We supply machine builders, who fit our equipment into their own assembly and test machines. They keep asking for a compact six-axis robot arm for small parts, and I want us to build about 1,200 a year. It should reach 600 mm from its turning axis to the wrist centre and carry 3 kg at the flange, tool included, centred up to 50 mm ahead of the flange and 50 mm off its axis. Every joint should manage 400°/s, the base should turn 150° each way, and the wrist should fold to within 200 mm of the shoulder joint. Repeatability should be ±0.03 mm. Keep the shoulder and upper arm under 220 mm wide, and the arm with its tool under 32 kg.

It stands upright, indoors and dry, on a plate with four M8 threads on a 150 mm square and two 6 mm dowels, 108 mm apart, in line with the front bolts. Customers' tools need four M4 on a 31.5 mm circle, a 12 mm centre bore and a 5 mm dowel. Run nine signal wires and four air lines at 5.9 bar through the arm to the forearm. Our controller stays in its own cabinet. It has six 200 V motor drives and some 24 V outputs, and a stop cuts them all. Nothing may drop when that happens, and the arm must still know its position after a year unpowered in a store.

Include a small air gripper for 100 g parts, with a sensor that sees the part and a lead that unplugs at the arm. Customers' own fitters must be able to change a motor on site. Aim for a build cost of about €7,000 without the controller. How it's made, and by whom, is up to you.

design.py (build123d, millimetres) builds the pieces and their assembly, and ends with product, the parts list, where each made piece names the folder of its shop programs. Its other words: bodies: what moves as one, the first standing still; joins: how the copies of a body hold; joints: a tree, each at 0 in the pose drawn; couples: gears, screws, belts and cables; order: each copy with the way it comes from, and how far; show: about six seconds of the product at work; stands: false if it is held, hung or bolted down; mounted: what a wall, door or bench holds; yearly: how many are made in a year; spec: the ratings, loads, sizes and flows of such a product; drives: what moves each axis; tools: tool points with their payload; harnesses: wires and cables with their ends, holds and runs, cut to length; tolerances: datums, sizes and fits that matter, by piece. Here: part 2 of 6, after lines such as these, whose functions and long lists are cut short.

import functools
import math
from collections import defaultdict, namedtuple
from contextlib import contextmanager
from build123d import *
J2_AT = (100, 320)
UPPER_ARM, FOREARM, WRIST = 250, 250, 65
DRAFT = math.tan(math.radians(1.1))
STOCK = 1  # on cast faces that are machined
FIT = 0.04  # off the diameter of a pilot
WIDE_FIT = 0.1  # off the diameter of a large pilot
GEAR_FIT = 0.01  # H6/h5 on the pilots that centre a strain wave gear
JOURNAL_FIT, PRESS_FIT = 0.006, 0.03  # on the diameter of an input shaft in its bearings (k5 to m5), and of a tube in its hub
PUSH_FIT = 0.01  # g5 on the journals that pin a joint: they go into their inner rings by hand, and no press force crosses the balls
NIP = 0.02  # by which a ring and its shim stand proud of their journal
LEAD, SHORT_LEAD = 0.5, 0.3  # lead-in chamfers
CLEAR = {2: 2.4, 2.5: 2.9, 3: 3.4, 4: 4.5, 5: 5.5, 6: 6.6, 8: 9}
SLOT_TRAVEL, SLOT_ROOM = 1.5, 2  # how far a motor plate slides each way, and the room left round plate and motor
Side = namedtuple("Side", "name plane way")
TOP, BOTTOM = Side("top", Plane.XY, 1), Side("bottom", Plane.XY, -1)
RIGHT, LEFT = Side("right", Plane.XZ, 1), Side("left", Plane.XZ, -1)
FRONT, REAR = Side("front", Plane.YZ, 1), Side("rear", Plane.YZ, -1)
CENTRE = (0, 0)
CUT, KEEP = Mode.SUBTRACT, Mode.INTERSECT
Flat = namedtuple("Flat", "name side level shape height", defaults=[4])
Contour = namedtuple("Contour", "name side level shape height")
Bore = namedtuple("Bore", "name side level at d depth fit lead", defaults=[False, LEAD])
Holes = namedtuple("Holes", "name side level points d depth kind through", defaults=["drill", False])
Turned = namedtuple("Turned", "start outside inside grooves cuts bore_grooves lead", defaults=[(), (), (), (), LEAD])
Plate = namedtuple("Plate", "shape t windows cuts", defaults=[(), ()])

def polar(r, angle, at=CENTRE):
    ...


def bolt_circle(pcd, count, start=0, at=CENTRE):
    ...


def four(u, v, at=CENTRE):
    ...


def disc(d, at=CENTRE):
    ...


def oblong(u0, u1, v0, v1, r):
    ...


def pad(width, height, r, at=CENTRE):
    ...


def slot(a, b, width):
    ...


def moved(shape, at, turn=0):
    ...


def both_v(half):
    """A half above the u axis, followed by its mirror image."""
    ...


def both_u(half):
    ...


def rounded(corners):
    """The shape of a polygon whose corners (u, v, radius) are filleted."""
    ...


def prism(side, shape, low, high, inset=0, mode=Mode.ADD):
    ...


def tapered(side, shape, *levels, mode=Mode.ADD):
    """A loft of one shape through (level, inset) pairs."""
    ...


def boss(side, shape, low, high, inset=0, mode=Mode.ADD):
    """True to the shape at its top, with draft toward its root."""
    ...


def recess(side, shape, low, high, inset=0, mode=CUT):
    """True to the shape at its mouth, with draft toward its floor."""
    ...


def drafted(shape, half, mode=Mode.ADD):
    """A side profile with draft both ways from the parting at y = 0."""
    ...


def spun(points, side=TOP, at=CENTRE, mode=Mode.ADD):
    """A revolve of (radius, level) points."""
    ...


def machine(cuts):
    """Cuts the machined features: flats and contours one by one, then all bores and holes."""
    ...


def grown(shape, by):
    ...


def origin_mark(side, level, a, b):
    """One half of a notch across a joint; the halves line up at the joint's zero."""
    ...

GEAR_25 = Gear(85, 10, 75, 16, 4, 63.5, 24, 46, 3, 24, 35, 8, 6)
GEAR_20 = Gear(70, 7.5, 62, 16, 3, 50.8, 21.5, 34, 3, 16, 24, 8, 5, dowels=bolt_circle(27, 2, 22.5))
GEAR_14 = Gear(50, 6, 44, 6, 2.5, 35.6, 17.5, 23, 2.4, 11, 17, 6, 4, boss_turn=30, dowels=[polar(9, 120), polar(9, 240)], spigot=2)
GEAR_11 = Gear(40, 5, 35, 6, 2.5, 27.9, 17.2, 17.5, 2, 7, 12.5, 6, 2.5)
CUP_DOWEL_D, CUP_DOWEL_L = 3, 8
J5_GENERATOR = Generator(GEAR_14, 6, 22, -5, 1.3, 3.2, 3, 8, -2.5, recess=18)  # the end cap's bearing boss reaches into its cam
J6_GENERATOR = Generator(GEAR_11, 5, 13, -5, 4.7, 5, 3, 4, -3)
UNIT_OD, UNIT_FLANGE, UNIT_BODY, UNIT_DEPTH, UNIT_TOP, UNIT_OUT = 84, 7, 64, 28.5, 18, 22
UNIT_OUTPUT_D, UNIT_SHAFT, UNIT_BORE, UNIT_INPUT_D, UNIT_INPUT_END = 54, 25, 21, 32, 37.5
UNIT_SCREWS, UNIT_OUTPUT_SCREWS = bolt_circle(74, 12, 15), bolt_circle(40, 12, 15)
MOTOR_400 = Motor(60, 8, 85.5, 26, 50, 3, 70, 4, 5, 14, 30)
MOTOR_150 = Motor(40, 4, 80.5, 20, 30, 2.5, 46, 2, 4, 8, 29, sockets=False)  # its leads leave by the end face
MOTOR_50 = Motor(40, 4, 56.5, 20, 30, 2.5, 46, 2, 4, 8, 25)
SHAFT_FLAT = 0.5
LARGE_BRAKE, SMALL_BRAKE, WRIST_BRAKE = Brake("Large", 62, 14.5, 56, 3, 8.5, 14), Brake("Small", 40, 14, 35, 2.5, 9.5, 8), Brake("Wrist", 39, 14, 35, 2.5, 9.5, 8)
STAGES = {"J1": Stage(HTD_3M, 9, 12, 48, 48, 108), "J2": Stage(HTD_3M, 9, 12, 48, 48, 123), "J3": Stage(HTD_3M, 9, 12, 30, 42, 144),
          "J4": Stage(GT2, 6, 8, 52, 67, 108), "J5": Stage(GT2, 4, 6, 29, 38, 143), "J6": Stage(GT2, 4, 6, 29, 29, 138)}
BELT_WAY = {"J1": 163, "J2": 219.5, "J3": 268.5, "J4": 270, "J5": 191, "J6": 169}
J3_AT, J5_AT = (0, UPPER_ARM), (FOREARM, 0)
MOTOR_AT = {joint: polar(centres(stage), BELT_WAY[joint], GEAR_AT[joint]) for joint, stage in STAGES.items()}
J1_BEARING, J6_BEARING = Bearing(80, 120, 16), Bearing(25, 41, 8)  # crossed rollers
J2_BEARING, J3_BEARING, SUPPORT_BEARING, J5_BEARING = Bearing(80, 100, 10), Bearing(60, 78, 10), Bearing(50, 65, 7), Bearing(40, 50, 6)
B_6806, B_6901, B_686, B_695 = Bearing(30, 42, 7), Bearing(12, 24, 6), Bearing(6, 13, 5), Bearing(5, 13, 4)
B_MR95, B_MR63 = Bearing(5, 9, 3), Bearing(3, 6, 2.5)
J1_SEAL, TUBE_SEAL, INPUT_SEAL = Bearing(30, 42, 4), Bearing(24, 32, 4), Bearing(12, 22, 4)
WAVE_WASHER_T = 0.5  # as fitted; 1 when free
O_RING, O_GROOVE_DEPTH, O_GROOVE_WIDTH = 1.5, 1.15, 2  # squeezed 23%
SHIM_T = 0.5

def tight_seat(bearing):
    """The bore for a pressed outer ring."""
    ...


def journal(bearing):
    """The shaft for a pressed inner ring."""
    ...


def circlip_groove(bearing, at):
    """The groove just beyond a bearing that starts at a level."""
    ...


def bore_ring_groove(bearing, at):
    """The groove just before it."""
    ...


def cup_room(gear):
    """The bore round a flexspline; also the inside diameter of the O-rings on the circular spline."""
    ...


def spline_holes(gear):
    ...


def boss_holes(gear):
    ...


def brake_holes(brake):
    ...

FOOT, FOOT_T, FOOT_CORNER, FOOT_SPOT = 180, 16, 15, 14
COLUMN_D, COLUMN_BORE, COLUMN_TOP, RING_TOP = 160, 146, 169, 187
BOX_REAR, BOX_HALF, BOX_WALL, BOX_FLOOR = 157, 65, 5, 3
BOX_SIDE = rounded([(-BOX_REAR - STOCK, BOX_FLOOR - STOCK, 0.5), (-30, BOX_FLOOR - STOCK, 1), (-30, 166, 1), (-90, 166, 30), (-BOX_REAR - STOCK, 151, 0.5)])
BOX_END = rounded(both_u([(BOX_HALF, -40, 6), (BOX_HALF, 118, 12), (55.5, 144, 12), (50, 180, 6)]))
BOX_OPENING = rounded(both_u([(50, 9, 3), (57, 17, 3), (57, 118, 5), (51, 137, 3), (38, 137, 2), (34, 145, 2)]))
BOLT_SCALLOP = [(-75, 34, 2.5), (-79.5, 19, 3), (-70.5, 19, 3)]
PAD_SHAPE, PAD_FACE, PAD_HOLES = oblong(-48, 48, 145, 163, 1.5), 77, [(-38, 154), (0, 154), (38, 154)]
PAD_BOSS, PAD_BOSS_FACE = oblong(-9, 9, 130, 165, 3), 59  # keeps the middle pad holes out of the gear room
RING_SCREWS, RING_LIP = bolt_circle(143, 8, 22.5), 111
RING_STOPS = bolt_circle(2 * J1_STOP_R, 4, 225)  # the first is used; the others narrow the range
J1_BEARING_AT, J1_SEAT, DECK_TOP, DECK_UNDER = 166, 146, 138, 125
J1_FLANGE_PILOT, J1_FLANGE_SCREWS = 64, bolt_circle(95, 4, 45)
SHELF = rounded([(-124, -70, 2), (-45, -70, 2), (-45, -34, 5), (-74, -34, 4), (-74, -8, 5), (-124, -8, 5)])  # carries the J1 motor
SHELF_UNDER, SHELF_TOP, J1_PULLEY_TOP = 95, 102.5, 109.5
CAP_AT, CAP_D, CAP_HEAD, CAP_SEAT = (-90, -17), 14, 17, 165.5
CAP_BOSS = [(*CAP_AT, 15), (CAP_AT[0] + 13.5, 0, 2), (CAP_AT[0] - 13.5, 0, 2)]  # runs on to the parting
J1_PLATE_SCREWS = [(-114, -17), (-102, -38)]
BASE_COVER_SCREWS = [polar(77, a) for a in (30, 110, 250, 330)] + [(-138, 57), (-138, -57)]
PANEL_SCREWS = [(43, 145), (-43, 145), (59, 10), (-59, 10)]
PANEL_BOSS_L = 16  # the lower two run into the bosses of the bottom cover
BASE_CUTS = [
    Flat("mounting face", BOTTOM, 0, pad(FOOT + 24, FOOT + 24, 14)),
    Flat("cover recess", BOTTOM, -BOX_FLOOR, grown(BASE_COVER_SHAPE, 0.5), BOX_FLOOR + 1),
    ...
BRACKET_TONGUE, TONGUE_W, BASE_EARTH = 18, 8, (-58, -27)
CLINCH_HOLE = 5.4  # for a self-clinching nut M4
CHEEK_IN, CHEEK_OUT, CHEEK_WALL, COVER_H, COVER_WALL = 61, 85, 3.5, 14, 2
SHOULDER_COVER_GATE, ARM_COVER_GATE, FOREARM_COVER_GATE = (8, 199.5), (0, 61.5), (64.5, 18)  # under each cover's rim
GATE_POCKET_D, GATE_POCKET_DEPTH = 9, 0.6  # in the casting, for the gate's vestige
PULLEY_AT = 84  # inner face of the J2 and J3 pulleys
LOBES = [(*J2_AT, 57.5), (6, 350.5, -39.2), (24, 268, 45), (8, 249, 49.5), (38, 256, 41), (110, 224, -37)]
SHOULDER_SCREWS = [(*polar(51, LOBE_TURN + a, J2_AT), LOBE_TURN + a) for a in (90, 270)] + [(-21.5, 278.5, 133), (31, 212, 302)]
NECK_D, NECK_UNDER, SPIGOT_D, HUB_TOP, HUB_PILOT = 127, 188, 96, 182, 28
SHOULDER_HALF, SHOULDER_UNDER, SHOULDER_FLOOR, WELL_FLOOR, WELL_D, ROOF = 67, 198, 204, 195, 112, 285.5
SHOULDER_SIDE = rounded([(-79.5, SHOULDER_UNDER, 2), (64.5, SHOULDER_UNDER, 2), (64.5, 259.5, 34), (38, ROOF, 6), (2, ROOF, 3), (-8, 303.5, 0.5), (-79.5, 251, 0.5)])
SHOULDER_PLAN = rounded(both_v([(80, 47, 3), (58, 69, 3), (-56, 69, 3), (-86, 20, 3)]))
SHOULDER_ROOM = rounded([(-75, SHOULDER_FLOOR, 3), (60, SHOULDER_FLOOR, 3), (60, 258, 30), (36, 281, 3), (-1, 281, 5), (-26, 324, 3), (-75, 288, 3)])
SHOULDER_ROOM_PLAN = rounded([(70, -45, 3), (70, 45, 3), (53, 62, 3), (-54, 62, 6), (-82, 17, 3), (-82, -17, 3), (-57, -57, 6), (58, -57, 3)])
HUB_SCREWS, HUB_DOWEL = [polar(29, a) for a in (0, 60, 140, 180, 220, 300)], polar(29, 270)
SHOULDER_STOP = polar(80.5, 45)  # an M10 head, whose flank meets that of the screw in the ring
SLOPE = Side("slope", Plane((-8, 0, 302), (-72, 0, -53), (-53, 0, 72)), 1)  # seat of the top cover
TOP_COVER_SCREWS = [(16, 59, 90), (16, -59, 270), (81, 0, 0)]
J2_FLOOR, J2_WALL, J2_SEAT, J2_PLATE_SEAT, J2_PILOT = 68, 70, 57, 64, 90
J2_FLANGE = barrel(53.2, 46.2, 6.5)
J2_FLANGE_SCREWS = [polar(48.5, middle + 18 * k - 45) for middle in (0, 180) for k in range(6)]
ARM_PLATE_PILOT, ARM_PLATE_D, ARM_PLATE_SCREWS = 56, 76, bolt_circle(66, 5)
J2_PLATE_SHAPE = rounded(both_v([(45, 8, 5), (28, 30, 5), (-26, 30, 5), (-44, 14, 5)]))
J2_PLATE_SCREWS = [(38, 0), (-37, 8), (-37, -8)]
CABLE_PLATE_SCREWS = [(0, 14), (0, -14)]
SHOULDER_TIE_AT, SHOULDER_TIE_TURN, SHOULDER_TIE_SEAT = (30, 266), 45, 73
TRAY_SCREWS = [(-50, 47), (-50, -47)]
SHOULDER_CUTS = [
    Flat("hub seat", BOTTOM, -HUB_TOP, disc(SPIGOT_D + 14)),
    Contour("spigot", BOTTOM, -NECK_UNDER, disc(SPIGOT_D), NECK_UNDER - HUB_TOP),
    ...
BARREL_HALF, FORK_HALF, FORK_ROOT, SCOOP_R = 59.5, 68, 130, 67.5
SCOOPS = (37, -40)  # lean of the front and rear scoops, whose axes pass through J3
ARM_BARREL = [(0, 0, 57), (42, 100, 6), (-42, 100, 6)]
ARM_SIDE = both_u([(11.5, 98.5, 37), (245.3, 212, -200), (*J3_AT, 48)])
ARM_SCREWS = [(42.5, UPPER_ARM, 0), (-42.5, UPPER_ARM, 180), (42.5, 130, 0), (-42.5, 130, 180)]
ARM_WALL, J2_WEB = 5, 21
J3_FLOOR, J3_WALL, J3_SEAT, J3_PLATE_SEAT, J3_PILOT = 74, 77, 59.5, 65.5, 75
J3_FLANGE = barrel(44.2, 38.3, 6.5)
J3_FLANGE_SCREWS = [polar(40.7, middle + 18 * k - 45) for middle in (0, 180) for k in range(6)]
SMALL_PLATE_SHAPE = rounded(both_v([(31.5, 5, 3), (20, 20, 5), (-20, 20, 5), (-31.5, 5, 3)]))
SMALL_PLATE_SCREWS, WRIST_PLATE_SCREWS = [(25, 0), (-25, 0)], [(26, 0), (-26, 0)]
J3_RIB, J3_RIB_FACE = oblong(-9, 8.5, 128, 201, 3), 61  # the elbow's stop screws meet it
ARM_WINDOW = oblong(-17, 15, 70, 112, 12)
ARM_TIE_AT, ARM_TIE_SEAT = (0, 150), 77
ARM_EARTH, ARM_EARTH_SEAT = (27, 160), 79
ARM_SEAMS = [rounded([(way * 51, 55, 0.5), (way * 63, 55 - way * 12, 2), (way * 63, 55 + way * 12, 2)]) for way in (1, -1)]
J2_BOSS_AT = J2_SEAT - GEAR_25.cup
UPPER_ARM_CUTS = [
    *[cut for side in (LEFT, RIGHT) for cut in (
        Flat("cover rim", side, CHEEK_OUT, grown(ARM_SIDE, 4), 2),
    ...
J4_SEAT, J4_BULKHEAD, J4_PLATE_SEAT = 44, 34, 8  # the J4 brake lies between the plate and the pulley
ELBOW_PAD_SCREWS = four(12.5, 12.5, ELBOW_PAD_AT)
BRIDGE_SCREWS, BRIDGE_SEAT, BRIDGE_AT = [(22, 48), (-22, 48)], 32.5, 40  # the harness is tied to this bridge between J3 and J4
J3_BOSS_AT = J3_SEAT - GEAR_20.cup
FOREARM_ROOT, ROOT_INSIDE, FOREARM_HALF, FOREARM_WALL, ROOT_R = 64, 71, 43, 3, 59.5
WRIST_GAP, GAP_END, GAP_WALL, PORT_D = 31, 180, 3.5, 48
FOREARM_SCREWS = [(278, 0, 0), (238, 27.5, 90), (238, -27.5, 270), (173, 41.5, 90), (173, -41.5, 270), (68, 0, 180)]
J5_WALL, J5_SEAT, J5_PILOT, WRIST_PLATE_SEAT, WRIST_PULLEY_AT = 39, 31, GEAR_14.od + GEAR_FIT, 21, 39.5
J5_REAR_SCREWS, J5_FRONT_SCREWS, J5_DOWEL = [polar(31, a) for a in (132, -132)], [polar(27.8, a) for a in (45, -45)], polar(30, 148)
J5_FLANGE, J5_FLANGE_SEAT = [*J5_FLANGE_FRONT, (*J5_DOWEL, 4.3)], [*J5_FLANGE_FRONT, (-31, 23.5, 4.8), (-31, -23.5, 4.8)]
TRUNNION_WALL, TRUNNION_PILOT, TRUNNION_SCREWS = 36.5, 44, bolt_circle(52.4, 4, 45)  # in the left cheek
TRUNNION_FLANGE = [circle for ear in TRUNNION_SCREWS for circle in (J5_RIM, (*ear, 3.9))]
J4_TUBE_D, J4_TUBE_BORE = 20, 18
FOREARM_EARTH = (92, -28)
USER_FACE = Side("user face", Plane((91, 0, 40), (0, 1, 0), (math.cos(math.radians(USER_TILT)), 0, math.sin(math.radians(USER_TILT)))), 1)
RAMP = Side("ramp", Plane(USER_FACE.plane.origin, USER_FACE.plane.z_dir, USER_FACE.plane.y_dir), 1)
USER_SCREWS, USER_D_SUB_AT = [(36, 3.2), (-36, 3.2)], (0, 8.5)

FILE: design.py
FOREARM_CUTS = [
    *[cut for side, joint in ((RIGHT, "J5"), (LEFT, "J6")) for cut in (
        Flat("cover rim", side, FOREARM_HALF, oblong(56, 290, -54, 54, 11), 2),
        Flat("gate pocket", side, FOREARM_HALF - GATE_POCKET_DEPTH, disc(GATE_POCKET_D, (FOREARM_COVER_GATE[0], side.way * FOREARM_COVER_GATE[1])), 2),
        Flat("motor plate seat", side, WRIST_PLATE_SEAT, moved(oblong(-35, 33.3, -14, 14, 4.5), MOTOR_AT[joint]), 2),
        Flat("root screw seat", side, -0.5, oblong(ROOT_INSIDE, ROOT_INSIDE + 14, -31, 31, 6.5), FOREARM_HALF + 0.5),
        Holes("cover screws", side, FOREARM_HALF, [p[:2] for p in FOREARM_SCREWS], 3, 5.5, "tap"),
        Holes("motor plate screws", side, WRIST_PLATE_SEAT, moved(WRIST_PLATE_SCREWS, MOTOR_AT[joint]), 4, 7, "tap", True))],
    Flat("end cap seat", RIGHT, J5_WALL, moved(J5_FLANGE_SEAT, J5_AT), FOREARM_HALF - J5_WALL),
    Bore("wrist pilot", RIGHT, J5_WALL, J5_AT, J5_PILOT, J5_WALL - WRIST_GAP + 0.5, True, SHORT_LEAD),
    *[Holes("end cap screws", RIGHT, J5_WALL, moved(points, J5_AT), d, J5_WALL - WRIST_GAP, "tap", True) for points, d in ((J5_REAR_SCREWS, 4), (J5_FRONT_SCREWS, 2.5))],
    Holes("end cap dowel", RIGHT, J5_WALL, moved([J5_DOWEL], J5_AT), CUP_DOWEL_D, J5_WALL - WRIST_GAP, "ream", True),
    Flat("trunnion seat", LEFT, TRUNNION_WALL, moved(TRUNNION_FLANGE, J5_AT), FOREARM_HALF - TRUNNION_WALL),
    Bore("wrist pilot", LEFT, TRUNNION_WALL, J5_AT, TRUNNION_PILOT, TRUNNION_WALL - WRIST_GAP + 0.5, True),
    Holes("trunnion screws", LEFT, TRUNNION_WALL, moved(TRUNNION_SCREWS, J5_AT), 3, TRUNNION_WALL - WRIST_GAP, "tap", True),
    Holes("earth face", RIGHT, WRIST_PLATE_SEAT + STOCK, [FOREARM_EARTH], 12, STOCK, "flat"),
    Holes("earth screw", RIGHT, WRIST_PLATE_SEAT, [FOREARM_EARTH], 4, 7, "tap", True),
    Flat("root face", REAR, -FOREARM_ROOT, pad(100, 108, 11)),
    Bore("reducer pilot", REAR, -FOREARM_ROOT, CENTRE, UNIT_OUTPUT_D + FIT, J4_SEAT + UNIT_OUT - FOREARM_ROOT, True),
    Bore("tube seat", REAR, -J4_SEAT - UNIT_OUT, CENTRE, J4_TUBE_D, 6, True),
    Holes("reducer screws", REAR, -J4_SEAT - UNIT_OUT, UNIT_OUTPUT_SCREWS, CLEAR[3], 5, through=True),
    Flat("user plate seat", RAMP, 0, oblong(0, 46, -54, 54, 6.5), 23),
    origin_mark(RAMP, 12, (-29, 0), (-22.5, 0)),
    Holes("user plate screws", USER_FACE, 0, USER_SCREWS, 3, 5, "tap"),
]

# ---------------------------------------------------------------- wrist
WRIST_D, WRIST_HALF, WRIST_FACE, NOSE_END, NOSE_PILOT = 60, 30, 32, 53, 44
WRIST_SIDE = both_v([(WRIST_FACE - 1, 22, 1), (22, 29.5, -6.5)])
WRIST_SIDE.insert(2, (0, 0, WRIST_D / 2))
WRIST_BAND, WRIST_BAND_HALF = [*WRIST_SIDE[:2], (-1, 0, WRIST_D / 2 + 0.7), *WRIST_SIDE[3:]], 10  # stands proud round the middle of the barrel
NOSE_SCREWS = four(20, 15)
CARTRIDGE_D, CARTRIDGE_SEAT, CARTRIDGE_SCREWS = 18, 21.5, bolt_circle(24, 3)
MITRE_MODULE, MITRE_TEETH, MITRE_FACE, MITRE_FRONT, MITRE_BACK, MITRE_HUB, MITRE_SET = 0.8, 20, 3.3, 6.2, 14.3, 12, 11.7
J6_SEAT, J6_BEARING_AT = 31, 50
PLUG_D, PLUG_SEAT = 8, 20.5
J5_BOSS_AT, J5_JOURNAL = J5_SEAT - GEAR_14.cup, 21.8
WRIST_CUTS = [
    *[cut for side in (LEFT, RIGHT) for cut in (
        Contour("barrel", side, WRIST_BAND_HALF, WRIST_SIDE, WRIST_HALF - WRIST_BAND_HALF),
        Bore("bearing seat", side, WRIST_HALF, CENTRE, tight_seat(J5_BEARING), WRIST_HALF - J5_JOURNAL, True),
        Bore("relief", side, J5_JOURNAL, CENTRE, J5_BEARING.od - 3, J5_JOURNAL - CARTRIDGE_SEAT))],
    Bore("cup room", RIGHT, CARTRIDGE_SEAT, CENTRE, cup_room(GEAR_14), CARTRIDGE_SEAT - J5_BOSS_AT),
    Bore("pinion cartridge seat", LEFT, CARTRIDGE_SEAT, CENTRE, CARTRIDGE_D, CARTRIDGE_SEAT + 3, True),
    Bore("spacer pilot", RIGHT, J5_BOSS_AT, CENTRE, GEAR_14.bore, 3, True),
    Holes("flexspline screws", RIGHT, J5_BOSS_AT, boss_holes(GEAR_14), GEAR_14.boss_screw, 5.2, "tap"),
    Holes("flexspline dowels", RIGHT, J5_BOSS_AT, GEAR_14.dowels, CUP_DOWEL_D, CUP_DOWEL_L - GEAR_14.boss_t + 0.5, "ream"),
    Holes("cartridge screws", LEFT, CARTRIDGE_SEAT, CARTRIDGE_SCREWS, 2, 5, "tap"),
    Bore("nose pilot", FRONT, WRIST_FACE, CENTRE, NOSE_PILOT, 3.5, True),
    Bore("spline room", FRONT, WRIST_FACE - 3.5, CENTRE, GEAR_11.od + 0.6, WRIST_FACE - 3.5 - CARTRIDGE_SEAT),
    Bore("gear cartridge seat", FRONT, CARTRIDGE_SEAT, CENTRE, CARTRIDGE_D, 11, True),
    Bore("gear room", FRONT, CARTRIDGE_SEAT - 11, CENTRE, CARTRIDGE_D - 0.2, 9),
    Holes("cartridge screws", FRONT, CARTRIDGE_SEAT, moved(CARTRIDGE_SCREWS, CENTRE, 90), 2, 5, "tap"),
    Holes("nose screws", FRONT, WRIST_FACE, NOSE_SCREWS, 3, 7, "tap"),
    Flat("plug face", TOP, WRIST_D / 2, disc(PLUG_D + 4), 2),
    origin_mark(TOP, WRIST_D / 2 - 1, (0, PLUG_D + 1), (0, WRIST_HALF + 3)),
    Bore("grease plug seat", TOP, WRIST_D / 2, CENTRE, PLUG_D, WRIST_D / 2 - PLUG_SEAT, True),
    Holes("grease way", TOP, PLUG_SEAT, [CENTRE], 5, 13, through=True),
]
TOOL_SCREWS, TOOL_DOWEL, TOOL_PILOT = bolt_circle(31.5, 4, 45), polar(31.5 / 2, 270), 12  # bolt circle and dowel after ISO 9409-1-31.5
FLANGE_SCREWS = bolt_circle(20, 6, 30)


# ---------------------------------------------------------------- turned pieces; levels are those of the link that carries them
def shaft_flat(d, low, high):
    return Flat("flat", FRONT, d / 2 - SHAFT_FLAT, oblong(-d, d, low, high, 2.1), 1)


def o_ring_groove(d, low):
    return d - 2 * O_GROOVE_DEPTH, low, low + O_GROOVE_WIDTH


J1_RING = Turned(COLUMN_TOP, [(COLUMN_D, RING_TOP)], [(J1_BEARING.od, HUB_TOP + SHIM_T), (RING_LIP, RING_TOP)], cuts=[
    Holes("screws", TOP, RING_TOP, RING_SCREWS, CLEAR[6], RING_TOP - COLUMN_TOP, through=True),
    Holes("counterbores", TOP, RING_TOP, RING_SCREWS, 11, 7, "flat"),
    Holes("stop screws", TOP, RING_TOP, RING_STOPS, 8, RING_TOP - COLUMN_TOP, "tap", True),
    Holes("origin mark", TOP, RING_TOP, [(73, 0)], 4, 4)])
J1_BOSS_AT = J1_SEAT + GEAR_25.cup
J1_HUB = Turned(J1_BEARING_AT - 4, [(SPIGOT_D, J1_BEARING_AT - SHIM_T), (J1_BEARING.bore, HUB_TOP), (HUB_PILOT - FIT, HUB_TOP + 3)],
                [(68, J1_BOSS_AT), (GEAR_25.bore, HUB_TOP + 3)], cuts=[
    Holes("flexspline screws", BOTTOM, -J1_BOSS_AT, boss_holes(GEAR_25), 6, 12, "tap", True),
    Holes("shoulder screws", BOTTOM, -J1_BOSS_AT, HUB_SCREWS, 8, 12, "tap", True),
    Holes("dowel", BOTTOM, -J1_BOSS_AT, [HUB_DOWEL], 5, 12, "ream", True)])
TUBE_SEAL_AT = J1_SEAT + 3  # closes the gear room between input shaft and cable tube
J1_TUBE_D, J1_TUBE_BORE = 23.5, 21  # its lower end has the size of 3/4 in EMT conduit, and takes that conduit's end bush
# The tube is pressed into the hub, and is the flexspline's pilot; both diameters are ground in one setting
J1_TUBE_PILOT, J1_TUBE_SEAT = GEAR_25.bore - GEAR_FIT, GEAR_25.bore + PRESS_FIT
J1_TUBE = Turned(90, [(J1_TUBE_D, TUBE_SEAL_AT - 1), (J1_TUBE_PILOT, J1_BOSS_AT), (J1_TUBE_SEAT, HUB_TOP + 3), (HUB_PILOT - 1, HUB_TOP + 4.5)], [(J1_TUBE_BORE, HUB_TOP + 4.5)])
J1_INPUT_SEAT = B_6806.od - 0.01  # M6: a light press, since thin rings close by most of it in steel
J1_SEAL_FLANGE = Turned(110.3, [(52, 119), (104, DECK_UNDER), (J1_FLANGE_PILOT - GEAR_FIT, 135)],  # its spigot is in the bore before the O-ring meets the lead-in
                        [(J1_INPUT_SEAT, 123), (39, 124), (J1_INPUT_SEAT, 131), (44, 135)], [o_ring_groove(J1_FLANGE_PILOT, 128.5)],
                        [Holes("screws", TOP, DECK_UNDER, J1_FLANGE_SCREWS, CLEAR[4], 6, through=True)])
J1_CIRCLIP = (28.6, 114.4, 116)  # DIN 471 groove for a 30 shaft
J1_SHAFT = Turned(J1_PULLEY_TOP - 12, [(J1_SEAL.bore, J1_CIRCLIP[2]), (journal(B_6806), J1_SEAT), (36, TUBE_SEAL_AT + TUBE_SEAL.width)],
                  [(25, TUBE_SEAL_AT), (TUBE_SEAL.od, TUBE_SEAL_AT + TUBE_SEAL.width)], [J1_CIRCLIP], [shaft_flat(B_6806.bore, 100, 107), shaft_flat(B_6806.bore, 131.5, 136.5)])


def spacer(gear, boss_at, thickness, pilot, bore, nose=None, bearing=None):
    """Clamps a flexspline; in its nose (diameter, end) the input shaft's inner bearing slides against a wave washer."""
    under = boss_at + gear.boss_t
    screws = Holes("screws", BOTTOM, -under, boss_holes(gear), gear.boss_screw + 0.3, thickness, through=True)
    outside = [(gear.bore - GEAR_FIT, under), (gear.boss, under + thickness)]
    if not bearing:
        return Turned(boss_at - pilot, outside, [(bore, under + thickness)], cuts=[screws])
    return Turned(boss_at - pilot, [*outside, nose], [(bore, nose[1] - bearing.width - WAVE_WASHER_T), (bearing.od, nose[1])], cuts=[screws])


INNER_JOURNAL, SPLINE_FACE, OUTER_JOURNAL, SEAL_END = 50, 67, 71.5, 83  # the same on J2 and J3
J1_SPACER = Turned(0, [(GEAR_25.boss, 3)], [(GEAR_25.bore, 3)], cuts=[Holes("screws", TOP, 3, boss_holes(GEAR_25), CLEAR[6], 3, through=True)])
J2_SPACER = spacer(GEAR_25, J2_BOSS_AT, 4, 4, 10, (22, INNER_JOURNAL), B_686)
J3_SPACER = spacer(GEAR_20, J3_BOSS_AT, 3, 4, 10, (15.2, INNER_JOURNAL), B_686)
J5_INNER_JOURNAL = J5_BOSS_AT + 8
J5_SPACER = spacer(GEAR_14, J5_BOSS_AT, 3.5, 2.5, 4.5, (9.4, J5_INNER_JOURNAL), B_MR63)
WRIST_SPACER = spacer(GEAR_11, -GEAR_11.cup, 2.5, 2.5, 5)


def inner_ring_od(bearing):
    return round(bearing.bore + 0.33 * (bearing.od - bearing.bore), 1)


def flange_cuts(wall, t, shape, screws, screw):
    return [Contour("flange", TOP, wall - 0.5, grown(shape, -0.5), t + 0.5), Holes("flange screws", TOP, wall + t, screws, CLEAR[screw], t, through=True)]


def spline_housing(gear, seat, bearing, pilot, wall, flange_d, t, shape, screws, screw):
    start = seat - gear.cup + 1
    outside = [(bearing.bore - PUSH_FIT, start + bearing.width), (bearing.bore + 6, start + bearing.width + 1), (pilot - WIDE_FIT, wall), (flange_d, wall + t)]
    taps = Holes("spline screws", TOP, seat, spline_holes(gear), gear.screw, gear.screw + 2.2, "tap")
    inside = [(cup_room(gear), seat - O_GROOVE_DEPTH), (cup_room(gear) + 2 * O_RING, seat), (gear.od + GEAR_FIT, wall + t)]
    return Turned(start, outside, inside, cuts=[*flange_cuts(wall, t, shape, screws, screw), taps])


J2_HOUSING = spline_housing(GEAR_25, J2_SEAT, J2_BEARING, J2_PILOT, J2_WALL, 107, 5, J2_FLANGE, J2_FLANGE_SCREWS, 4)
J3_HOUSING = spline_housing(GEAR_20, J3_SEAT, J3_BEARING, J3_PILOT, J3_WALL, 89, 4, J3_FLANGE, J3_FLANGE_SCREWS, 3)
J5_SHOULDER, J5_SHOULDER_D, UNDER_PULLEY = J5_JOURNAL + J5_BEARING.width, 43, WRIST_PULLEY_AT - 0.5
# The J5 spline lies in the cheek's bore, screwed between the end cap and this ring, which its spigot centres
J5_HOUSING = Turned(J5_JOURNAL, [(J5_BEARING.bore - PUSH_FIT, J5_SHOULDER), (J5_SHOULDER_D, J5_SHOULDER + 0.4), (J5_BEARING.od - 1, J5_SEAT)], [(cup_room(GEAR_14) + GEAR_FIT, J5_SEAT)],
                    cuts=[Holes("spline screws", TOP, J5_SEAT, spline_holes(GEAR_14), GEAR_14.screw, J5_SEAT - J5_SHOULDER, "tap", True)])
WRIST_TRUNNION = Turned(J5_JOURNAL, [(J5_BEARING.bore - PUSH_FIT, J5_SHOULDER + SHIM_T), (TRUNNION_PILOT - FIT, TRUNNION_WALL), (60, UNDER_PULLEY)], [(32, 35), (18, UNDER_PULLEY)],
                        cuts=flange_cuts(TRUNNION_WALL, UNDER_PULLEY - TRUNNION_WALL, TRUNNION_FLANGE, TRUNNION_SCREWS, 3))
ARM_PLATE = Turned(-18, [(SUPPORT_BEARING.bore - PUSH_FIT, SHIM_T - 11), (54, -9.5), (ARM_PLATE_PILOT - FIT, 0), (ARM_PLATE_D, 4)], [(43, 0), (48, 4)],
                   cuts=[Holes("screws", TOP, 4, ARM_PLATE_SCREWS, CLEAR[4], 4, through=True)])


def seal_flange(gear, rim):
    """Its bearing takes the generator's thrust both ways: between a lip and a retaining ring outside, a shoulder and a circlip inside."""
    inside = [(cup_room(gear) + 2 * O_RING, SPLINE_FACE + O_GROOVE_DEPTH), (28, OUTER_JOURNAL - 2.5),
              (tight_seat(B_6901), OUTER_JOURNAL + B_6901.width), (20, SEAL_END - INPUT_SEAL.width), (INPUT_SEAL.od, SEAL_END)]
    screws = Holes("screws", BOTTOM, -SPLINE_FACE, spline_holes(gear), CLEAR[gear.screw], rim, through=True)
    return Turned(SPLINE_FACE, [(gear.od, SPLINE_FACE + rim), (36, SEAL_END)], inside, cuts=[screws], bore_grooves=[bore_ring_groove(B_6901, OUTER_JOURNAL)])


J2_SEAL_FLANGE, J3_SEAL_FLANGE = seal_flange(GEAR_25, 5), seal_flange(GEAR_20, 8)
J5_SPLINE_FACE, J5_OUTER_JOURNAL, J5_HEAD_SEAT, J5_CAP_TOP = J5_SEAT + GEAR_14.width, J5_SEAT + J5_GENERATOR.nose, 38.2, J5_WALL + 2.5
J5_OUTER_END, J5_LIP, PULLEY_ROOM = J5_OUTER_JOURNAL + B_695.width, 11.2, 27
J5_END_CAP = Turned(J5_OUTER_JOURNAL - 1.5, [(16.5, J5_SPLINE_FACE), (GEAR_14.od, J5_WALL), (72, J5_CAP_TOP)],
                    [(tight_seat(B_695), J5_OUTER_END), (J5_LIP, UNDER_PULLEY), (PULLEY_ROOM, J5_CAP_TOP - 0.6), (42, J5_CAP_TOP)],
                    bore_grooves=[bore_ring_groove(B_695, J5_OUTER_JOURNAL)], lead=SHORT_LEAD, cuts=[
    Contour("flange", TOP, J5_WALL - 0.2, grown(J5_FLANGE, -0.3), 3),
    Flat("belt way", TOP, J5_WALL - 0.2, moved(oblong(0, 40, -PULLEY_ROOM / 2, PULLEY_ROOM / 2, 4.5), CENTRE, BELT_WAY["J5"])),
    *[Holes("flange screws", TOP, J5_CAP_TOP, points, CLEAR[d], J5_CAP_TOP - J5_WALL, through=True) for points, d in ((J5_REAR_SCREWS, 4), (J5_FRONT_SCREWS, 2.5))],
    Holes("dowel", TOP, J5_CAP_TOP, [J5_DOWEL], CUP_DOWEL_D, J5_CAP_TOP - J5_WALL, "ream", True),
    Holes("screws", TOP, J5_CAP_TOP, spline_holes(GEAR_14), CLEAR[GEAR_14.screw], J5_CAP_TOP - J5_SPLINE_FACE, through=True),
    Holes("head seats", TOP, J5_CAP_TOP, spline_holes(GEAR_14), 5, J5_CAP_TOP - J5_HEAD_SEAT, "flat")])
INPUT_GROOVE, WRIST_GROOVE = circlip_groove(B_6901, OUTER_JOURNAL), circlip_groove(B_695, J5_OUTER_JOURNAL)
INPUT_SHAFT = Turned(INNER_JOURNAL - B_686.width,
                     [(journal(B_686), INNER_JOURNAL), (8, 54), (18, J2_SEAT), (14, OUTER_JOURNAL), (journal(B_6901), INPUT_GROOVE[2]), (INPUT_SEAL.bore, PULLEY_AT + 12)],
                     grooves=[INPUT_GROOVE], cuts=[shaft_flat(14, 65.5, 70.5), shaft_flat(B_6901.bore, 86.5, 93.5)])
J5_SHAFT = Turned(J5_INNER_JOURNAL - B_MR63.width,
                  [(journal(B_MR63), J5_INNER_JOURNAL), (4, 23.7), (8.5, J5_SEAT + J5_GENERATOR.low), (J5_GENERATOR.shaft, J5_OUTER_JOURNAL), (journal(B_695), WRIST_PULLEY_AT + 6)],
                  grooves=[WRIST_GROOVE], cuts=[shaft_flat(J5_GENERATOR.shaft, 26.2, 30.8), shaft_flat(5, 40, 44.8)])
J6_SHAFT = Turned(MITRE_FRONT - 1.5, [(7, MITRE_FRONT), (journal(B_MR95), J6_SEAT - J6_GENERATOR.low + 1)],
                  cuts=[shaft_flat(5, 9.3, 14), shaft_flat(5, 31.5, 36.2)])
PINION_SHAFT = Turned(MITRE_FRONT - 1.5, [(7, MITRE_FRONT), (journal(B_695), WRIST_PULLEY_AT + 6)],
                      grooves=[WRIST_GROOVE], cuts=[shaft_flat(5, 9.3, 14), shaft_flat(5, 40, 44.8)])


def cartridge(nose, *outer_seat):
    """Carries a mitre gear's shaft in two bearings."""
    return Turned(MITRE_BACK, [(CARTRIDGE_D - GEAR_FIT, CARTRIDGE_SEAT), (29, CARTRIDGE_SEAT + 2), (nose, outer_seat[-1][1])],
                  [(tight_seat(B_MR95), MITRE_BACK + B_MR95.width), *outer_seat],
                  cuts=[Holes("screws", TOP, CARTRIDGE_SEAT + 2, CARTRIDGE_SCREWS, CLEAR[2], 2, through=True)])


CARTRIDGE_END = J6_SEAT - GEAR_11.width
CARTRIDGE = cartridge(16, (7.8, CARTRIDGE_END - B_MR95.width), (tight_seat(B_MR95), CARTRIDGE_END))
PINION_CARTRIDGE = cartridge(17, (7.8, J5_OUTER_JOURNAL - 1), (J5_LIP, J5_OUTER_JOURNAL), (tight_seat(B_695), J5_OUTER_END))
NOSE = Turned(WRIST_FACE - 3, [(NOSE_PILOT - GEAR_FIT, WRIST_FACE), (WRIST_D, NOSE_END)],
              [(GEAR_11.od + GEAR_FIT, J6_SEAT), (31, J6_BEARING_AT - 1), (36, J6_BEARING_AT - SHIM_T), (J6_BEARING.od, NOSE_END)], cuts=[
    Holes("spline screws", BOTTOM, -J6_SEAT, spline_holes(GEAR_11), 2.5, 6, "tap"),
    Holes("nose screws", BOTTOM, -WRIST_FACE, NOSE_SCREWS, CLEAR[3], NOSE_END - WRIST_FACE, through=True)])
J6_BEARING_END = J6_BEARING_AT + J6_BEARING.width
RETAINER_END = J6_BEARING_END + 1.5
RETAINER = Turned(NOSE_END, [(WRIST_D, RETAINER_END)], [(J6_BEARING.od, J6_BEARING_END), (36, RETAINER_END)], cuts=[
    Holes("screws", TOP, RETAINER_END, NOSE_SCREWS, CLEAR[3], RETAINER_END - NOSE_END, through=True),
    Holes("counterbores", TOP, RETAINER_END, NOSE_SCREWS, 6, 3.7, "flat")])
FLANGE_SEAT = J6_BEARING_END + SHIM_T  # the flange's screws clamp the inner ring and its shim against the hub's shoulder
J6_HUB = Turned(J6_SEAT + GEAR_11.cup, [(30, J6_BEARING_AT), (J6_BEARING.bore, FLANGE_SEAT - NIP), (TOOL_PILOT - FIT, 61)], [(GEAR_11.bore, 61)], cuts=[
    Holes("flexspline screws", BOTTOM, -J6_SEAT - GEAR_11.cup, boss_holes(GEAR_11), 2.5, 4.5, "tap"),
    Holes("flange screws", BOTTOM, -J6_SEAT - GEAR_11.cup, FLANGE_SCREWS, 2.5, FLANGE_SEAT - J6_SEAT - GEAR_11.cup, "tap", True)])
TOOL_FLANGE = Turned(FLANGE_SEAT, [(30, RETAINER_END + 0.5), (WRIST_D, WRIST)], [(TOOL_PILOT, WRIST)], cuts=[
    Holes("hub screws", TOP, WRIST, FLANGE_SCREWS, CLEAR[2.5], WRIST - FLANGE_SEAT, through=True),
    Holes("counterbores", TOP, WRIST, FLANGE_SCREWS, 5, 2.8, "flat"),
    Holes("tool screws", TOP, WRIST, TOOL_SCREWS, 4, WRIST - FLANGE_SEAT, "tap", True),
    Holes("tool dowel", TOP, WRIST, [TOOL_DOWEL], 5, WRIST - FLANGE_SEAT, "ream", True)])
J4_TUBE_END = ROOT_INSIDE + 5.5
J4_TUBE = Turned(-1, [(J4_TUBE_D - FIT, J4_SEAT + UNIT_OUT - 2), (J4_TUBE_D + 3, J4_SEAT + UNIT_OUT), (J4_TUBE_D - FIT, J4_TUBE_END)], [(J4_TUBE_BORE, J4_TUBE_END)])
GREASE_PLUG = Turned(PLUG_SEAT, [(PLUG_D - FIT, WRIST_D / 2 - 0.3)], cuts=[Holes("pulling thread", TOP, WRIST_D / 2 - 0.3, [CENTRE], 4, 5, "tap")])


# ---------------------------------------------------------------- plates inside
def motor_plate(motor, shape, t, screws, way, brake=None, taps=()):
    slots = [slot(polar(SLOT_TRAVEL, way, p), polar(-SLOT_TRAVEL, way, p), CLEAR[4]) for p in screws]
    cuts = [Holes("motor screws", TOP, t, bolt_circle(motor.pcd, 4, 45), motor.screw, t, "tap", True), *taps]
    if brake:
        cuts.append(Holes("brake screws", TOP, t, brake_holes(brake), brake.screw, t, "tap", True))
    return Plate(shape, t, [disc(motor.pilot + 0.3), *slots], cuts)


def from_motor(points):
    return [(u - MOTOR_AT["J1"][0], v - MOTOR_AT["J1"][1]) for u, v in points]


LARGE_PLATE_T, SMALL_PLATE_T, THICK_WASHER_T = 5, 4, 1.6
J1_PLATE = motor_plate(MOTOR_400, rounded([(31, 30, 4), (-36, 30, 4), (-36, -50, 4), (-23, -72, 4), (-8, -72, 4), (6, -46, 4), (10, -31, 4), (31, -31, 4)]), LARGE_PLATE_T,
                       from_motor(J1_PLATE_SCREWS), BELT_WAY["J1"], taps=[Holes("tension screw", TOP, LARGE_PLATE_T, from_motor([CAP_AT]), 4, LARGE_PLATE_T, "tap", True)])
J2_PLATE = motor_plate(MOTOR_400, J2_PLATE_SHAPE, LARGE_PLATE_T, J2_PLATE_SCREWS, BELT_WAY["J2"], LARGE_BRAKE)
ELBOW_PLATE = motor_plate(MOTOR_50, SMALL_PLATE_SHAPE, SMALL_PLATE_T, SMALL_PLATE_SCREWS, 90, SMALL_BRAKE)
WRIST_PLATE = motor_plate(MOTOR_50, SMALL_PLATE_SHAPE, SMALL_PLATE_T, WRIST_PLATE_SCREWS, 0, WRIST_BRAKE)
CABLE_PLATE = Plate(rounded(both_v([(24, 6, 1), (20, 6, 0.5), (20, TONGUE_W / 2, 0.5), (5, TONGUE_W / 2, 2), (5, 20, 3), (-5, 20, 3)])), 2,
                    [disc(CLEAR[4], p) for p in CABLE_PLATE_SCREWS])
CABLE_BRIDGE = Plate(rounded(both_u([(26.5, BRIDGE_AT - TONGUE_W / 2, 8), (26.5, 52, 3), (17.5, 52, 3), (17.5, BRIDGE_AT + TONGUE_W / 2, 2)])), 2,
                     [disc(CLEAR[4], p) for p in BRIDGE_SCREWS])

BOARD_AT, BOARD_SIZE, BOARD_T, STANDOFF_D, STANDOFF_H = (-41, 0), (28, 64), 1.6, 4.2, 8
BOARD_SCREWS = [(9, 27), (-9, 27), (-9, -27), (9, -27)]
BATTERY_AT, BATTERY_D, BATTERY_L, BATTERY_CLIP_SCREW, SHOULDER_EARTH = (-65.5, 0), 14.5, 50, (-50, 0), (-27, 41)
TRAY = Plate(rounded([(-72, 26, 3), (-72, -26, 3), (-56, -53, 3), (-43, -53, 3), (-26, -34, 3), (-26, 33, 2), (-19, 33, 2), (-19, 52, 2), (-4, 52, 1), (-4, 36, 1),
                      (4, 36, 1), (4, 60, 2), (-52, 60, 3)]), 2,
             [*[disc(CLEAR[4], p) for p in TRAY_SCREWS], *[disc(CLINCH_HOLE, p) for p in (BATTERY_CLIP_SCREW, SHOULDER_EARTH)]],
             [Holes("standoffs", TOP, 2, moved(BOARD_SCREWS, BOARD_AT), STANDOFF_D, 2, through=True)])

# ---------------------------------------------------------------- the user's tool and junction box
ADAPTER_T, BLOCK_SEAT, BLOCK_TOP, BLOCK_HALF, BLOCK_END = 12, 25, 40, 18, 84
BLOCK_SCREWS, GRIPPER_SCREWS = [(6, 5), (6, -5)], [(40, 0), (64, 0)]
TOOL_ADAPTER = Turned(-3, [(TOOL_PILOT - FIT, 0), (WRIST_D, ADAPTER_T)], cuts=[
    Flat("block seat", LEFT, BLOCK_SEAT, oblong(-28, 28, -7, ADAPTER_T + 7, 6.5), 6),
    Holes("block screws", LEFT, BLOCK_SEAT, [(y, x) for x, y in BLOCK_SCREWS], 4, 7, "tap"),
    Holes("flange screws", TOP, ADAPTER_T, TOOL_SCREWS, CLEAR[4], ADAPTER_T, through=True),
    Holes("counterbores", TOP, ADAPTER_T, TOOL_SCREWS, 7.5, 5, "flat"),
    Holes("dowel", TOP, ADAPTER_T, [TOOL_DOWEL], 5.1, ADAPTER_T, through=True)])
GRIPPER_X, GRIPPER_HALF_W, GRIPPER_HALF_H, GUIDE_T, JAW_END, JAW_Y, JAW_T, JAW_TRAVEL = (14, 72), 15, 11, 6, 91, 2.5, 4, 2
GRIPPER_PORTS, SENSOR_SCREWS = [(52, 5), (34, -4)], [(62, 6), (62, -6)]
BLOCK_SIDE = rounded([(0, BLOCK_SEAT, 0.5), (17, BLOCK_SEAT, 4.5), (17, GRIPPER_HALF_H, 0.5), (70, GRIPPER_HALF_H, 0.5), (BLOCK_END, 19, 0.5),
                      (BLOCK_END, BLOCK_TOP, 0.5), (0, BLOCK_TOP, 0.5)])
BLOCK_CUTS = [
    *[Flat("lightening pocket", side, 4, oblong(23, 76, 18, 34, 4.5), BLOCK_HALF - 4) for side in (LEFT, RIGHT)],
    Holes("screws", TOP, BLOCK_TOP, BLOCK_SCREWS, CLEAR[4], BLOCK_TOP - BLOCK_SEAT, through=True),
    Holes("counterbores", TOP, BLOCK_TOP, BLOCK_SCREWS, 7.5, 4.5, "flat"),
    Holes("gripper screws", TOP, BLOCK_TOP, GRIPPER_SCREWS, CLEAR[3], BLOCK_TOP - GRIPPER_HALF_H, through=True),
    Holes("gripper counterbores", TOP, BLOCK_TOP, GRIPPER_SCREWS, 6, 3.5, "flat"),
]
FINGER_H, FINGER_SCREWS = 12, [(83, 0), (88.5, 0)]
FINGER_SHAPE = rounded([(80, JAW_Y + JAW_T, 0.5), (100, JAW_Y + JAW_T, 2.2), (100, 0.3, 0.5), (108, 0.3, 0.5), (108, 8, 1), (104, 12, 1), (80, 12, 0.5)])
FINGER_CUTS = [Holes("screws", LEFT, 12, FINGER_SCREWS, CLEAR[2], 5.5, through=True), Holes("counterbores", LEFT, 12, FINGER_SCREWS, 4.2, 2.5, "flat")]
SHELF_T = 12
JUNCTION_X, JUNCTION_Y, JUNCTION_H, LID_H = (-18, 36), (-22, 44), 26, 8
JUNCTION_SCREWS, JUNCTION_PLUGS = [(-8, 32), (20, 2)], [(22, 15), (-4, 15)]
LID_SCREWS = four(23, 29, (9, 11))
USER_SHELF_SHAPE = rounded([(-32, -19, 2), (9, -19, 2), (9, -6, 5.5), (38, -6, 2), (38, 44, 2), (22, 60, 2), (-18, 60, 2), (-18, 20, 5.5), (-32, 20, 2)])
USER_SHELF_CUTS = [Holes("screws", TOP, SHELF_T, ELBOW_PAD_SCREWS, CLEAR[4], SHELF_T, through=True),
                   Holes("counterbores", TOP, SHELF_T, ELBOW_PAD_SCREWS, 7.5, 6, "flat"),
                   Holes("box screws", TOP, SHELF_T, JUNCTION_SCREWS, 3, 7, "tap")]


# ---------------------------------------------------------------- small bought parts
MOTOR_FLANGE = {5: (7, 12), 4: (6, 10)}  # by the screw's size: the flange's thickness and the screw's length
# Bore, set screw and its length for the pulley on each reducer and on each motor; only the motors' pulleys have flanges
Pulley = namedtuple("Pulley", "stage teeth bore set_screw set_length flanged", defaults=[False])
PULLEYS = {
    "J1 pulley": Pulley(STAGES["J1"], STAGES["J1"].gear_teeth, B_6806.bore, 4, 6),
    "J2 pulley": Pulley(STAGES["J2"], STAGES["J2"].gear_teeth, B_6901.bore, 5, 10),
    "J3 pulley": Pulley(STAGES["J3"], STAGES["J3"].gear_teeth, B_6901.bore, 4, 8),
    "J4 pulley": Pulley(STAGES["J4"], STAGES["J4"].gear_teeth, UNIT_INPUT_D, 3, 4),
    "J5 pulley": Pulley(STAGES["J5"], STAGES["J5"].gear_teeth, B_695.bore, 3, 4),
    "J6 pulley": Pulley(STAGES["J6"], STAGES["J6"].gear_teeth, B_695.bore, 3, 4),
    "Large motor pulley": Pulley(STAGES["J1"], STAGES["J1"].motor_teeth, MOTOR_400.shaft, 5, 10, True),
    "J3 motor pulley": Pulley(STAGES["J3"], STAGES["J3"].motor_teeth, MOTOR_150.shaft, 4, 8, True),
    "J4 motor pulley": Pulley(STAGES["J4"], STAGES["J4"].motor_teeth, MOTOR_50.shaft, 3, 8, True),
    "Wrist motor pulley": Pulley(STAGES["J5"], STAGES["J5"].motor_teeth, MOTOR_50.shaft, 3, 4, True)}
BUTTON_HEAD = {2.5: (4.7, 1.4), 3: (5.7, 1.65), 4: (7.6, 2.2)}  # ISO 7380
MITRE_TOOTH = [(-1.1, 0.72), (-0.5, 0.69), (0, 0.58), (0.4, 0.43), (0.8, 0.24)]  # height over the pitch cone, half thickness
GLAND_NUT, GLAND_H, UNION_THREAD, UNION_OUT, UNION_IN, SOCKET_THREAD = 30, 36, 12, 20, 12, 16
D_SUB_SHELL, USER_PLUG_END = rounded(both_u([(7.4, -4.1, 2), (8.9, 4.1, 2)])), 20
D_SUB_BACK, FITTING_H, BARB_AT, BARB_L = 8, 14, 5, 7
GX_SOCKET_H, GX_PLUG_L, JUNCTION_WALL = 7, 38, 2.5
TOOL_TUBE, THROTTLE_AT, THROTTLE_L, SENSOR_SIZE = 3, 9, 14, (30, 20, 9)
CLIP_T, CLIP_BORE, RING_TERMINAL_T = 1, 14, 0.8
HANK_AT, HANK_LEAN, HANK_TURNS, HANK_WAIST = (310, 64, -8), 18, 7, 15
MOUNT_SIZE, MOUNT_H = 12, 3.5
TOP_MOUNT_AT, SCALLOP_MOUNT_AT, SIDE_MOUNTS_AT, FOREARM_TOP = (163, 30), (169, 7), [(268, -8), (256, 12)], 46
BRAKE_SIDE, BRAKE_SOCKET, TWO_PIN_SOCKET = Side("socket", Plane.YZ.rotated((0, 0, 150)), 1), (0, 3.5), (4.2, 4.6)  # JST GH 2
ELBOW_ROOF = 54


# ================================================================ castings
# Gravity die castings, parted at y = 0. Each is its outside, less its sand cores, less what is machined.
def casting(outside, cores, cuts):
    with BuildPart() as link:
        add(outside)
        for core in cores:
            add(core, mode=CUT)
        machine(cuts)
    return link.part


def trimmed(profile, half, side, shape, low, high):
    """A drafted side profile, trimmed to an outline seen from another side."""
    with BuildPart() as block:
        drafted(profile, half)
        prism(side, shape, low, high, mode=KEEP)
    return block.part


@functools.cache
def base_outside():
    with BuildPart() as column:
        with BuildSketch(Plane.XZ):
            r = COLUMN_D / 2
            with BuildLine():
                Polyline((r, 23), (r, COLUMN_TOP + 5), (0, COLUMN_TOP + 5), (0, 5), (r + 5, 5), (r + 5, 15.5))
                RadiusArc((r + 5, 15.5), (r, 23), 8.125)
            make_face()
        revolve(axis=Axis.Z)
        drafted(oblong(-100, 100, 0, COLUMN_TOP + STOCK, 1), 88, mode=KEEP)
    with BuildPart() as body:
        half, crown = FOOT / 2, FOOT / 2 * DRAFT
        plan = rounded(both_v([(half + crown, 0, 40), (half, half, FOOT_CORNER), (-half, half, FOOT_CORNER), (-half - crown, 0, 40)]))
        add(trimmed(oblong(-100, 100, -STOCK, FOOT_T - 1, 1), half + 2, TOP, plan, -5, 25))
        fillet([edge for edge in body.edges() if edge.center().Z > FOOT_T - 2 and abs(edge.center().X) + abs(edge.center().Y) > half / 2], 2)
        add(column.part)
        add(trimmed(BOX_SIDE, BOX_HALF + 2, REAR, BOX_END, 0, 180))
        add(trimmed(oblong(-120, -60, 150, CAP_SEAT + 1.5, 1), 35, TOP, CAP_BOSS, 155, 175))
        drafted(PAD_SHAPE, PAD_FACE + STOCK)
        for side in (LEFT, RIGHT):
            tapered(side, BOLT_SCALLOP, (BOX_HALF - 1, 1.5), (BOX_HALF + 0.3, -0.3), mode=CUT)
    return body.part


@functools.cache
def base_cores():
    with BuildPart() as box_room:
        prism(RIGHT, rounded([(4 - BOX_REAR, -30, 3), (-30, -30, 3), (-30, 162, 3), (-90, 162, 30), (4 - BOX_REAR, 147.5, 3)]), -70, 70)
        prism(REAR, BOX_END, 0, 180, BOX_WALL, mode=KEEP)
        prism(TOP, disc(COLUMN_D - 1), DECK_UNDER - STOCK, 180, mode=CUT)
    with BuildPart() as core:
        spun([(0, -30), (COLUMN_BORE / 2, -30), (COLUMN_BORE / 2, DECK_UNDER - STOCK), (J1_FLANGE_PILOT / 2 - STOCK, DECK_UNDER - STOCK),
              (J1_FLANGE_PILOT / 2 - STOCK, DECK_TOP), (62, DECK_TOP), (65, DECK_TOP + 3), (65, 154), (62, 157), (RING_LIP / 2 - STOCK, 157),
              (RING_LIP / 2 - STOCK, COLUMN_TOP + 1.5), (84, COLUMN_TOP + 1.5), (84, 200), (0, 200)])  # its print leaves a flat to hold on
        for side in (LEFT, RIGHT):
            prism(side, PAD_BOSS, PAD_BOSS_FACE, PAD_FACE, mode=CUT)
        add(box_room.part)
        prism(TOP, SHELF, SHELF_UNDER - STOCK, SHELF_TOP + STOCK, mode=CUT)
        prism(TOP, oblong(-170, 9 - BOX_REAR, -70, 70, 1), -40, 9, mode=CUT)  # sill under the connector plate
        for p in BASE_COVER_SCREWS[-2:]:
            prism(TOP, slot(p, (p[0], p[1] * 1.2), 9), -40, 16, mode=CUT)
        for y, z in PANEL_SCREWS:
            prism(REAR, slot((y, z), (y * 1.3, z + math.copysign(10, z - 80)), 10), BOX_REAR - PANEL_BOSS_L, BOX_REAR, mode=CUT)
        prism(REAR, BOX_OPENING, BOX_REAR - 6, BOX_REAR)
        prism(REAR, oblong(-72, 72, -6, 160, 11), BOX_REAR, BOX_REAR + 30)  # the core's print forms the flat seat of the connector plate
    return [core.part]


def make_base():
    return casting(base_outside(), base_cores(), BASE_CUTS)


def cheek_pocket(side, shape, floor, screws, pads):
    """The hollow under a side cover, with the cover's screw bosses and (shape, top) pads left standing."""
    with BuildPart() as hollow:
        recess(side, shape, floor, CHEEK_OUT + 2, CHEEK_WALL, mode=Mode.ADD)
        for u, v, way in screws:
            boss(side, slot((u, v), polar(8, way, (u, v)), 7.6), floor - 1, CHEEK_OUT + 3, mode=CUT)
        for pad_shape, top in pads:
            boss(side, pad_shape, floor - 1, top, mode=CUT)
    return hollow.part


@functools.cache
def shoulder_body():
    with BuildPart() as body:
        add(trimmed(SHOULDER_SIDE, SHOULDER_HALF, TOP, SHOULDER_PLAN, 180, 320))
        for d, under in ((NECK_D, NECK_UNDER - STOCK), (SPIGOT_D + 2 * STOCK, HUB_TOP - STOCK)):
            add(trimmed(oblong(-70, 70, under, SHOULDER_UNDER + 2, 1), d / 2 + 1, TOP, disc(d), 170, 210))
    return body.part


@functools.cache
def shoulder_outside():
    ties = [(disc(9, p), SHOULDER_TIE_SEAT) for p in moved(CABLE_PLATE_SCREWS, SHOULDER_TIE_AT, SHOULDER_TIE_TURN)]
    pads = {"right": [(disc(112, J2_AT), J2_WALL + STOCK)], "left": [(disc(ARM_PLATE_D + 2, J2_AT), J2_WALL + STOCK), *ties]}
    with BuildPart() as body:
        add(shoulder_body())
        for side in (LEFT, RIGHT):
            boss(side, LOBES, CHEEK_IN, CHEEK_OUT + STOCK)
            add(cheek_pocket(side, LOBES, J2_FLOOR, SHOULDER_SCREWS, pads[side.name]), mode=CUT)
    return body.part


@functools.cache
def shoulder_cores():
    with BuildPart() as room:
        prism(RIGHT, SHOULDER_ROOM, -70, 70)
        prism(TOP, SHOULDER_ROOM_PLAN, 190, 330, mode=KEEP)
        prism(TOP, disc(WELL_D), WELL_FLOOR, SHOULDER_FLOOR + 1)
        prism(TOP, disc(HUB_PILOT - 2 * STOCK), 155, WELL_FLOOR + 1)
        prism(TOP, slot((62, 0), (80, 0), 25), 190, 234, mode=CUT)  # wall round the front slot
        prism(TOP, slot(SHOULDER_STOP, (70, 70), 20), 190, 226, mode=CUT)
        for u, v, way in TOP_COVER_SCREWS:
            prism(SLOPE, slot((u, v), polar(25, way, (u, v)), 11), -14, 4, mode=CUT)
        prism(RIGHT, pad(MOTOR_400.square + 3, MOTOR_400.square + 3, 9, MOTOR_AT["J2"]), 50, J2_FLOOR)
        prism(LEFT, disc(62, (6, 241)), 50, J2_FLOOR)  # cable window
    with BuildPart() as gap:  # between the cheeks
        drafted(grown(LOBES[:1] + [(30, 266, 50)], 15), CHEEK_IN)
        drafted(SHOULDER_SIDE, SHOULDER_HALF, mode=CUT)
        prism(RIGHT, oblong(-100, -8, 150, 400, 1), -70, 70, mode=CUT)
        prism(RIGHT, disc(J2_PILOT - 2 * STOCK, J2_AT), 50, J2_WALL + STOCK)
        prism(LEFT, disc(ARM_PLATE_PILOT - 2 * STOCK, J2_AT), 50, J2_WALL + STOCK)
    return [room.part + gap.part]


def make_shoulder():
    return casting(shoulder_outside(), shoulder_cores(), SHOULDER_CUTS)


@functools.cache
def upper_arm_outside():
    ties = [(disc(9, p), ARM_TIE_SEAT) for p in moved(CABLE_PLATE_SCREWS, ARM_TIE_AT, 90)] + [(disc(10, ARM_EARTH), ARM_EARTH_SEAT + STOCK)]
    with BuildPart() as body:
        drafted(ARM_SIDE, CHEEK_OUT + STOCK)
        drafted(ARM_BARREL, BARREL_HALF)
        for seam in ARM_SEAMS:
            tapered(RIGHT, seam, (-CHEEK_IN, 0), (0, CHEEK_IN * DRAFT), (CHEEK_IN, 0), mode=CUT)
        for side in (LEFT, RIGHT):
            pads = [(disc(93, J3_AT), J3_WALL + STOCK)] + (ties if side is LEFT else [])
            add(cheek_pocket(side, ARM_SIDE, J3_FLOOR, ARM_SCREWS, pads), mode=CUT)
        recess(RIGHT, both_u([(11.5, 98.3, 32.5), (36, 111, 6)]), J3_PLATE_SEAT + STOCK, J3_FLOOR + 1)  # room for the J3 motor plate
    return body.part


def scoop(lean, r, mode):
    axis = Plane((0, 0, UPPER_ARM), (0, 1, 0), (math.sin(math.radians(lean)), 0, -math.cos(math.radians(lean))))
    prism(Side("scoop", axis, 1), disc(2 * r), 20, 215, mode=mode)


@functools.cache
def upper_arm_cores():
    fork = oblong(-FORK_HALF, FORK_HALF, FORK_ROOT, 360, 30)
    with BuildPart() as gap:
        prism(FRONT, fork, -70, 70)
        for lean in SCOOPS:
            scoop(lean, SCOOP_R, Mode.ADD)
        drafted(oblong(-62, 62, 0, 315, 5), 80, mode=KEEP)
        prism(LEFT, J3_RIB, J3_RIB_FACE, 70, mode=CUT)
        prism(RIGHT, disc(J3_PILOT - 2 * STOCK, J3_AT), 60, J3_WALL + STOCK)
        prism(LEFT, disc(ARM_PLATE_PILOT - 2 * STOCK, J3_AT), 60, J3_WALL + STOCK)
    with BuildPart() as room:
        prism(RIGHT, ARM_BARREL, ARM_WALL - BARREL_HALF, BARREL_HALF - ARM_WALL, ARM_WALL - 0.5)
        prism(RIGHT, both_u([(11.5, 99, 31), (40, 140, 3)]), -FORK_HALF, 58)
        prism(FRONT, fork, -70, 70, -ARM_WALL, mode=CUT)
        for lean in SCOOPS:
            scoop(lean, SCOOP_R + ARM_WALL - 0.5, CUT)
        prism(RIGHT, disc(J2_BEARING.od + 2 * ARM_WALL), J2_BOSS_AT - 6, 70, mode=CUT)  # web and wall round the J2 reducer
        prism(RIGHT, disc(GEAR_25.boss + 4), J2_WEB, 70, mode=CUT)
        prism(LEFT, disc(SUPPORT_BEARING.od + 2 * ARM_WALL), 47, 70, mode=CUT)
        prism(LEFT, disc(SUPPORT_BEARING.od - 5 - 2 * STOCK), 40, BARREL_HALF + 20)
        prism(LEFT, ARM_WINDOW, 50, J3_FLOOR + 10)
        prism(RIGHT, pad(MOTOR_150.square + 2, MOTOR_150.square + 2 * SLOT_ROOM, 5, MOTOR_AT["J3"]), 50, J3_FLOOR + 10)
        prism(RIGHT, disc(GEAR_25.bore - 2 * STOCK), 10, 40)
        prism(RIGHT, disc(J2_BEARING.od - 2 * STOCK), J2_BOSS_AT + 1 + STOCK, BARREL_HALF + 20)
    return [gap.part, room.part]


def make_upper_arm():
    return casting(upper_arm_outside(), upper_arm_cores(), UPPER_ARM_CUTS)
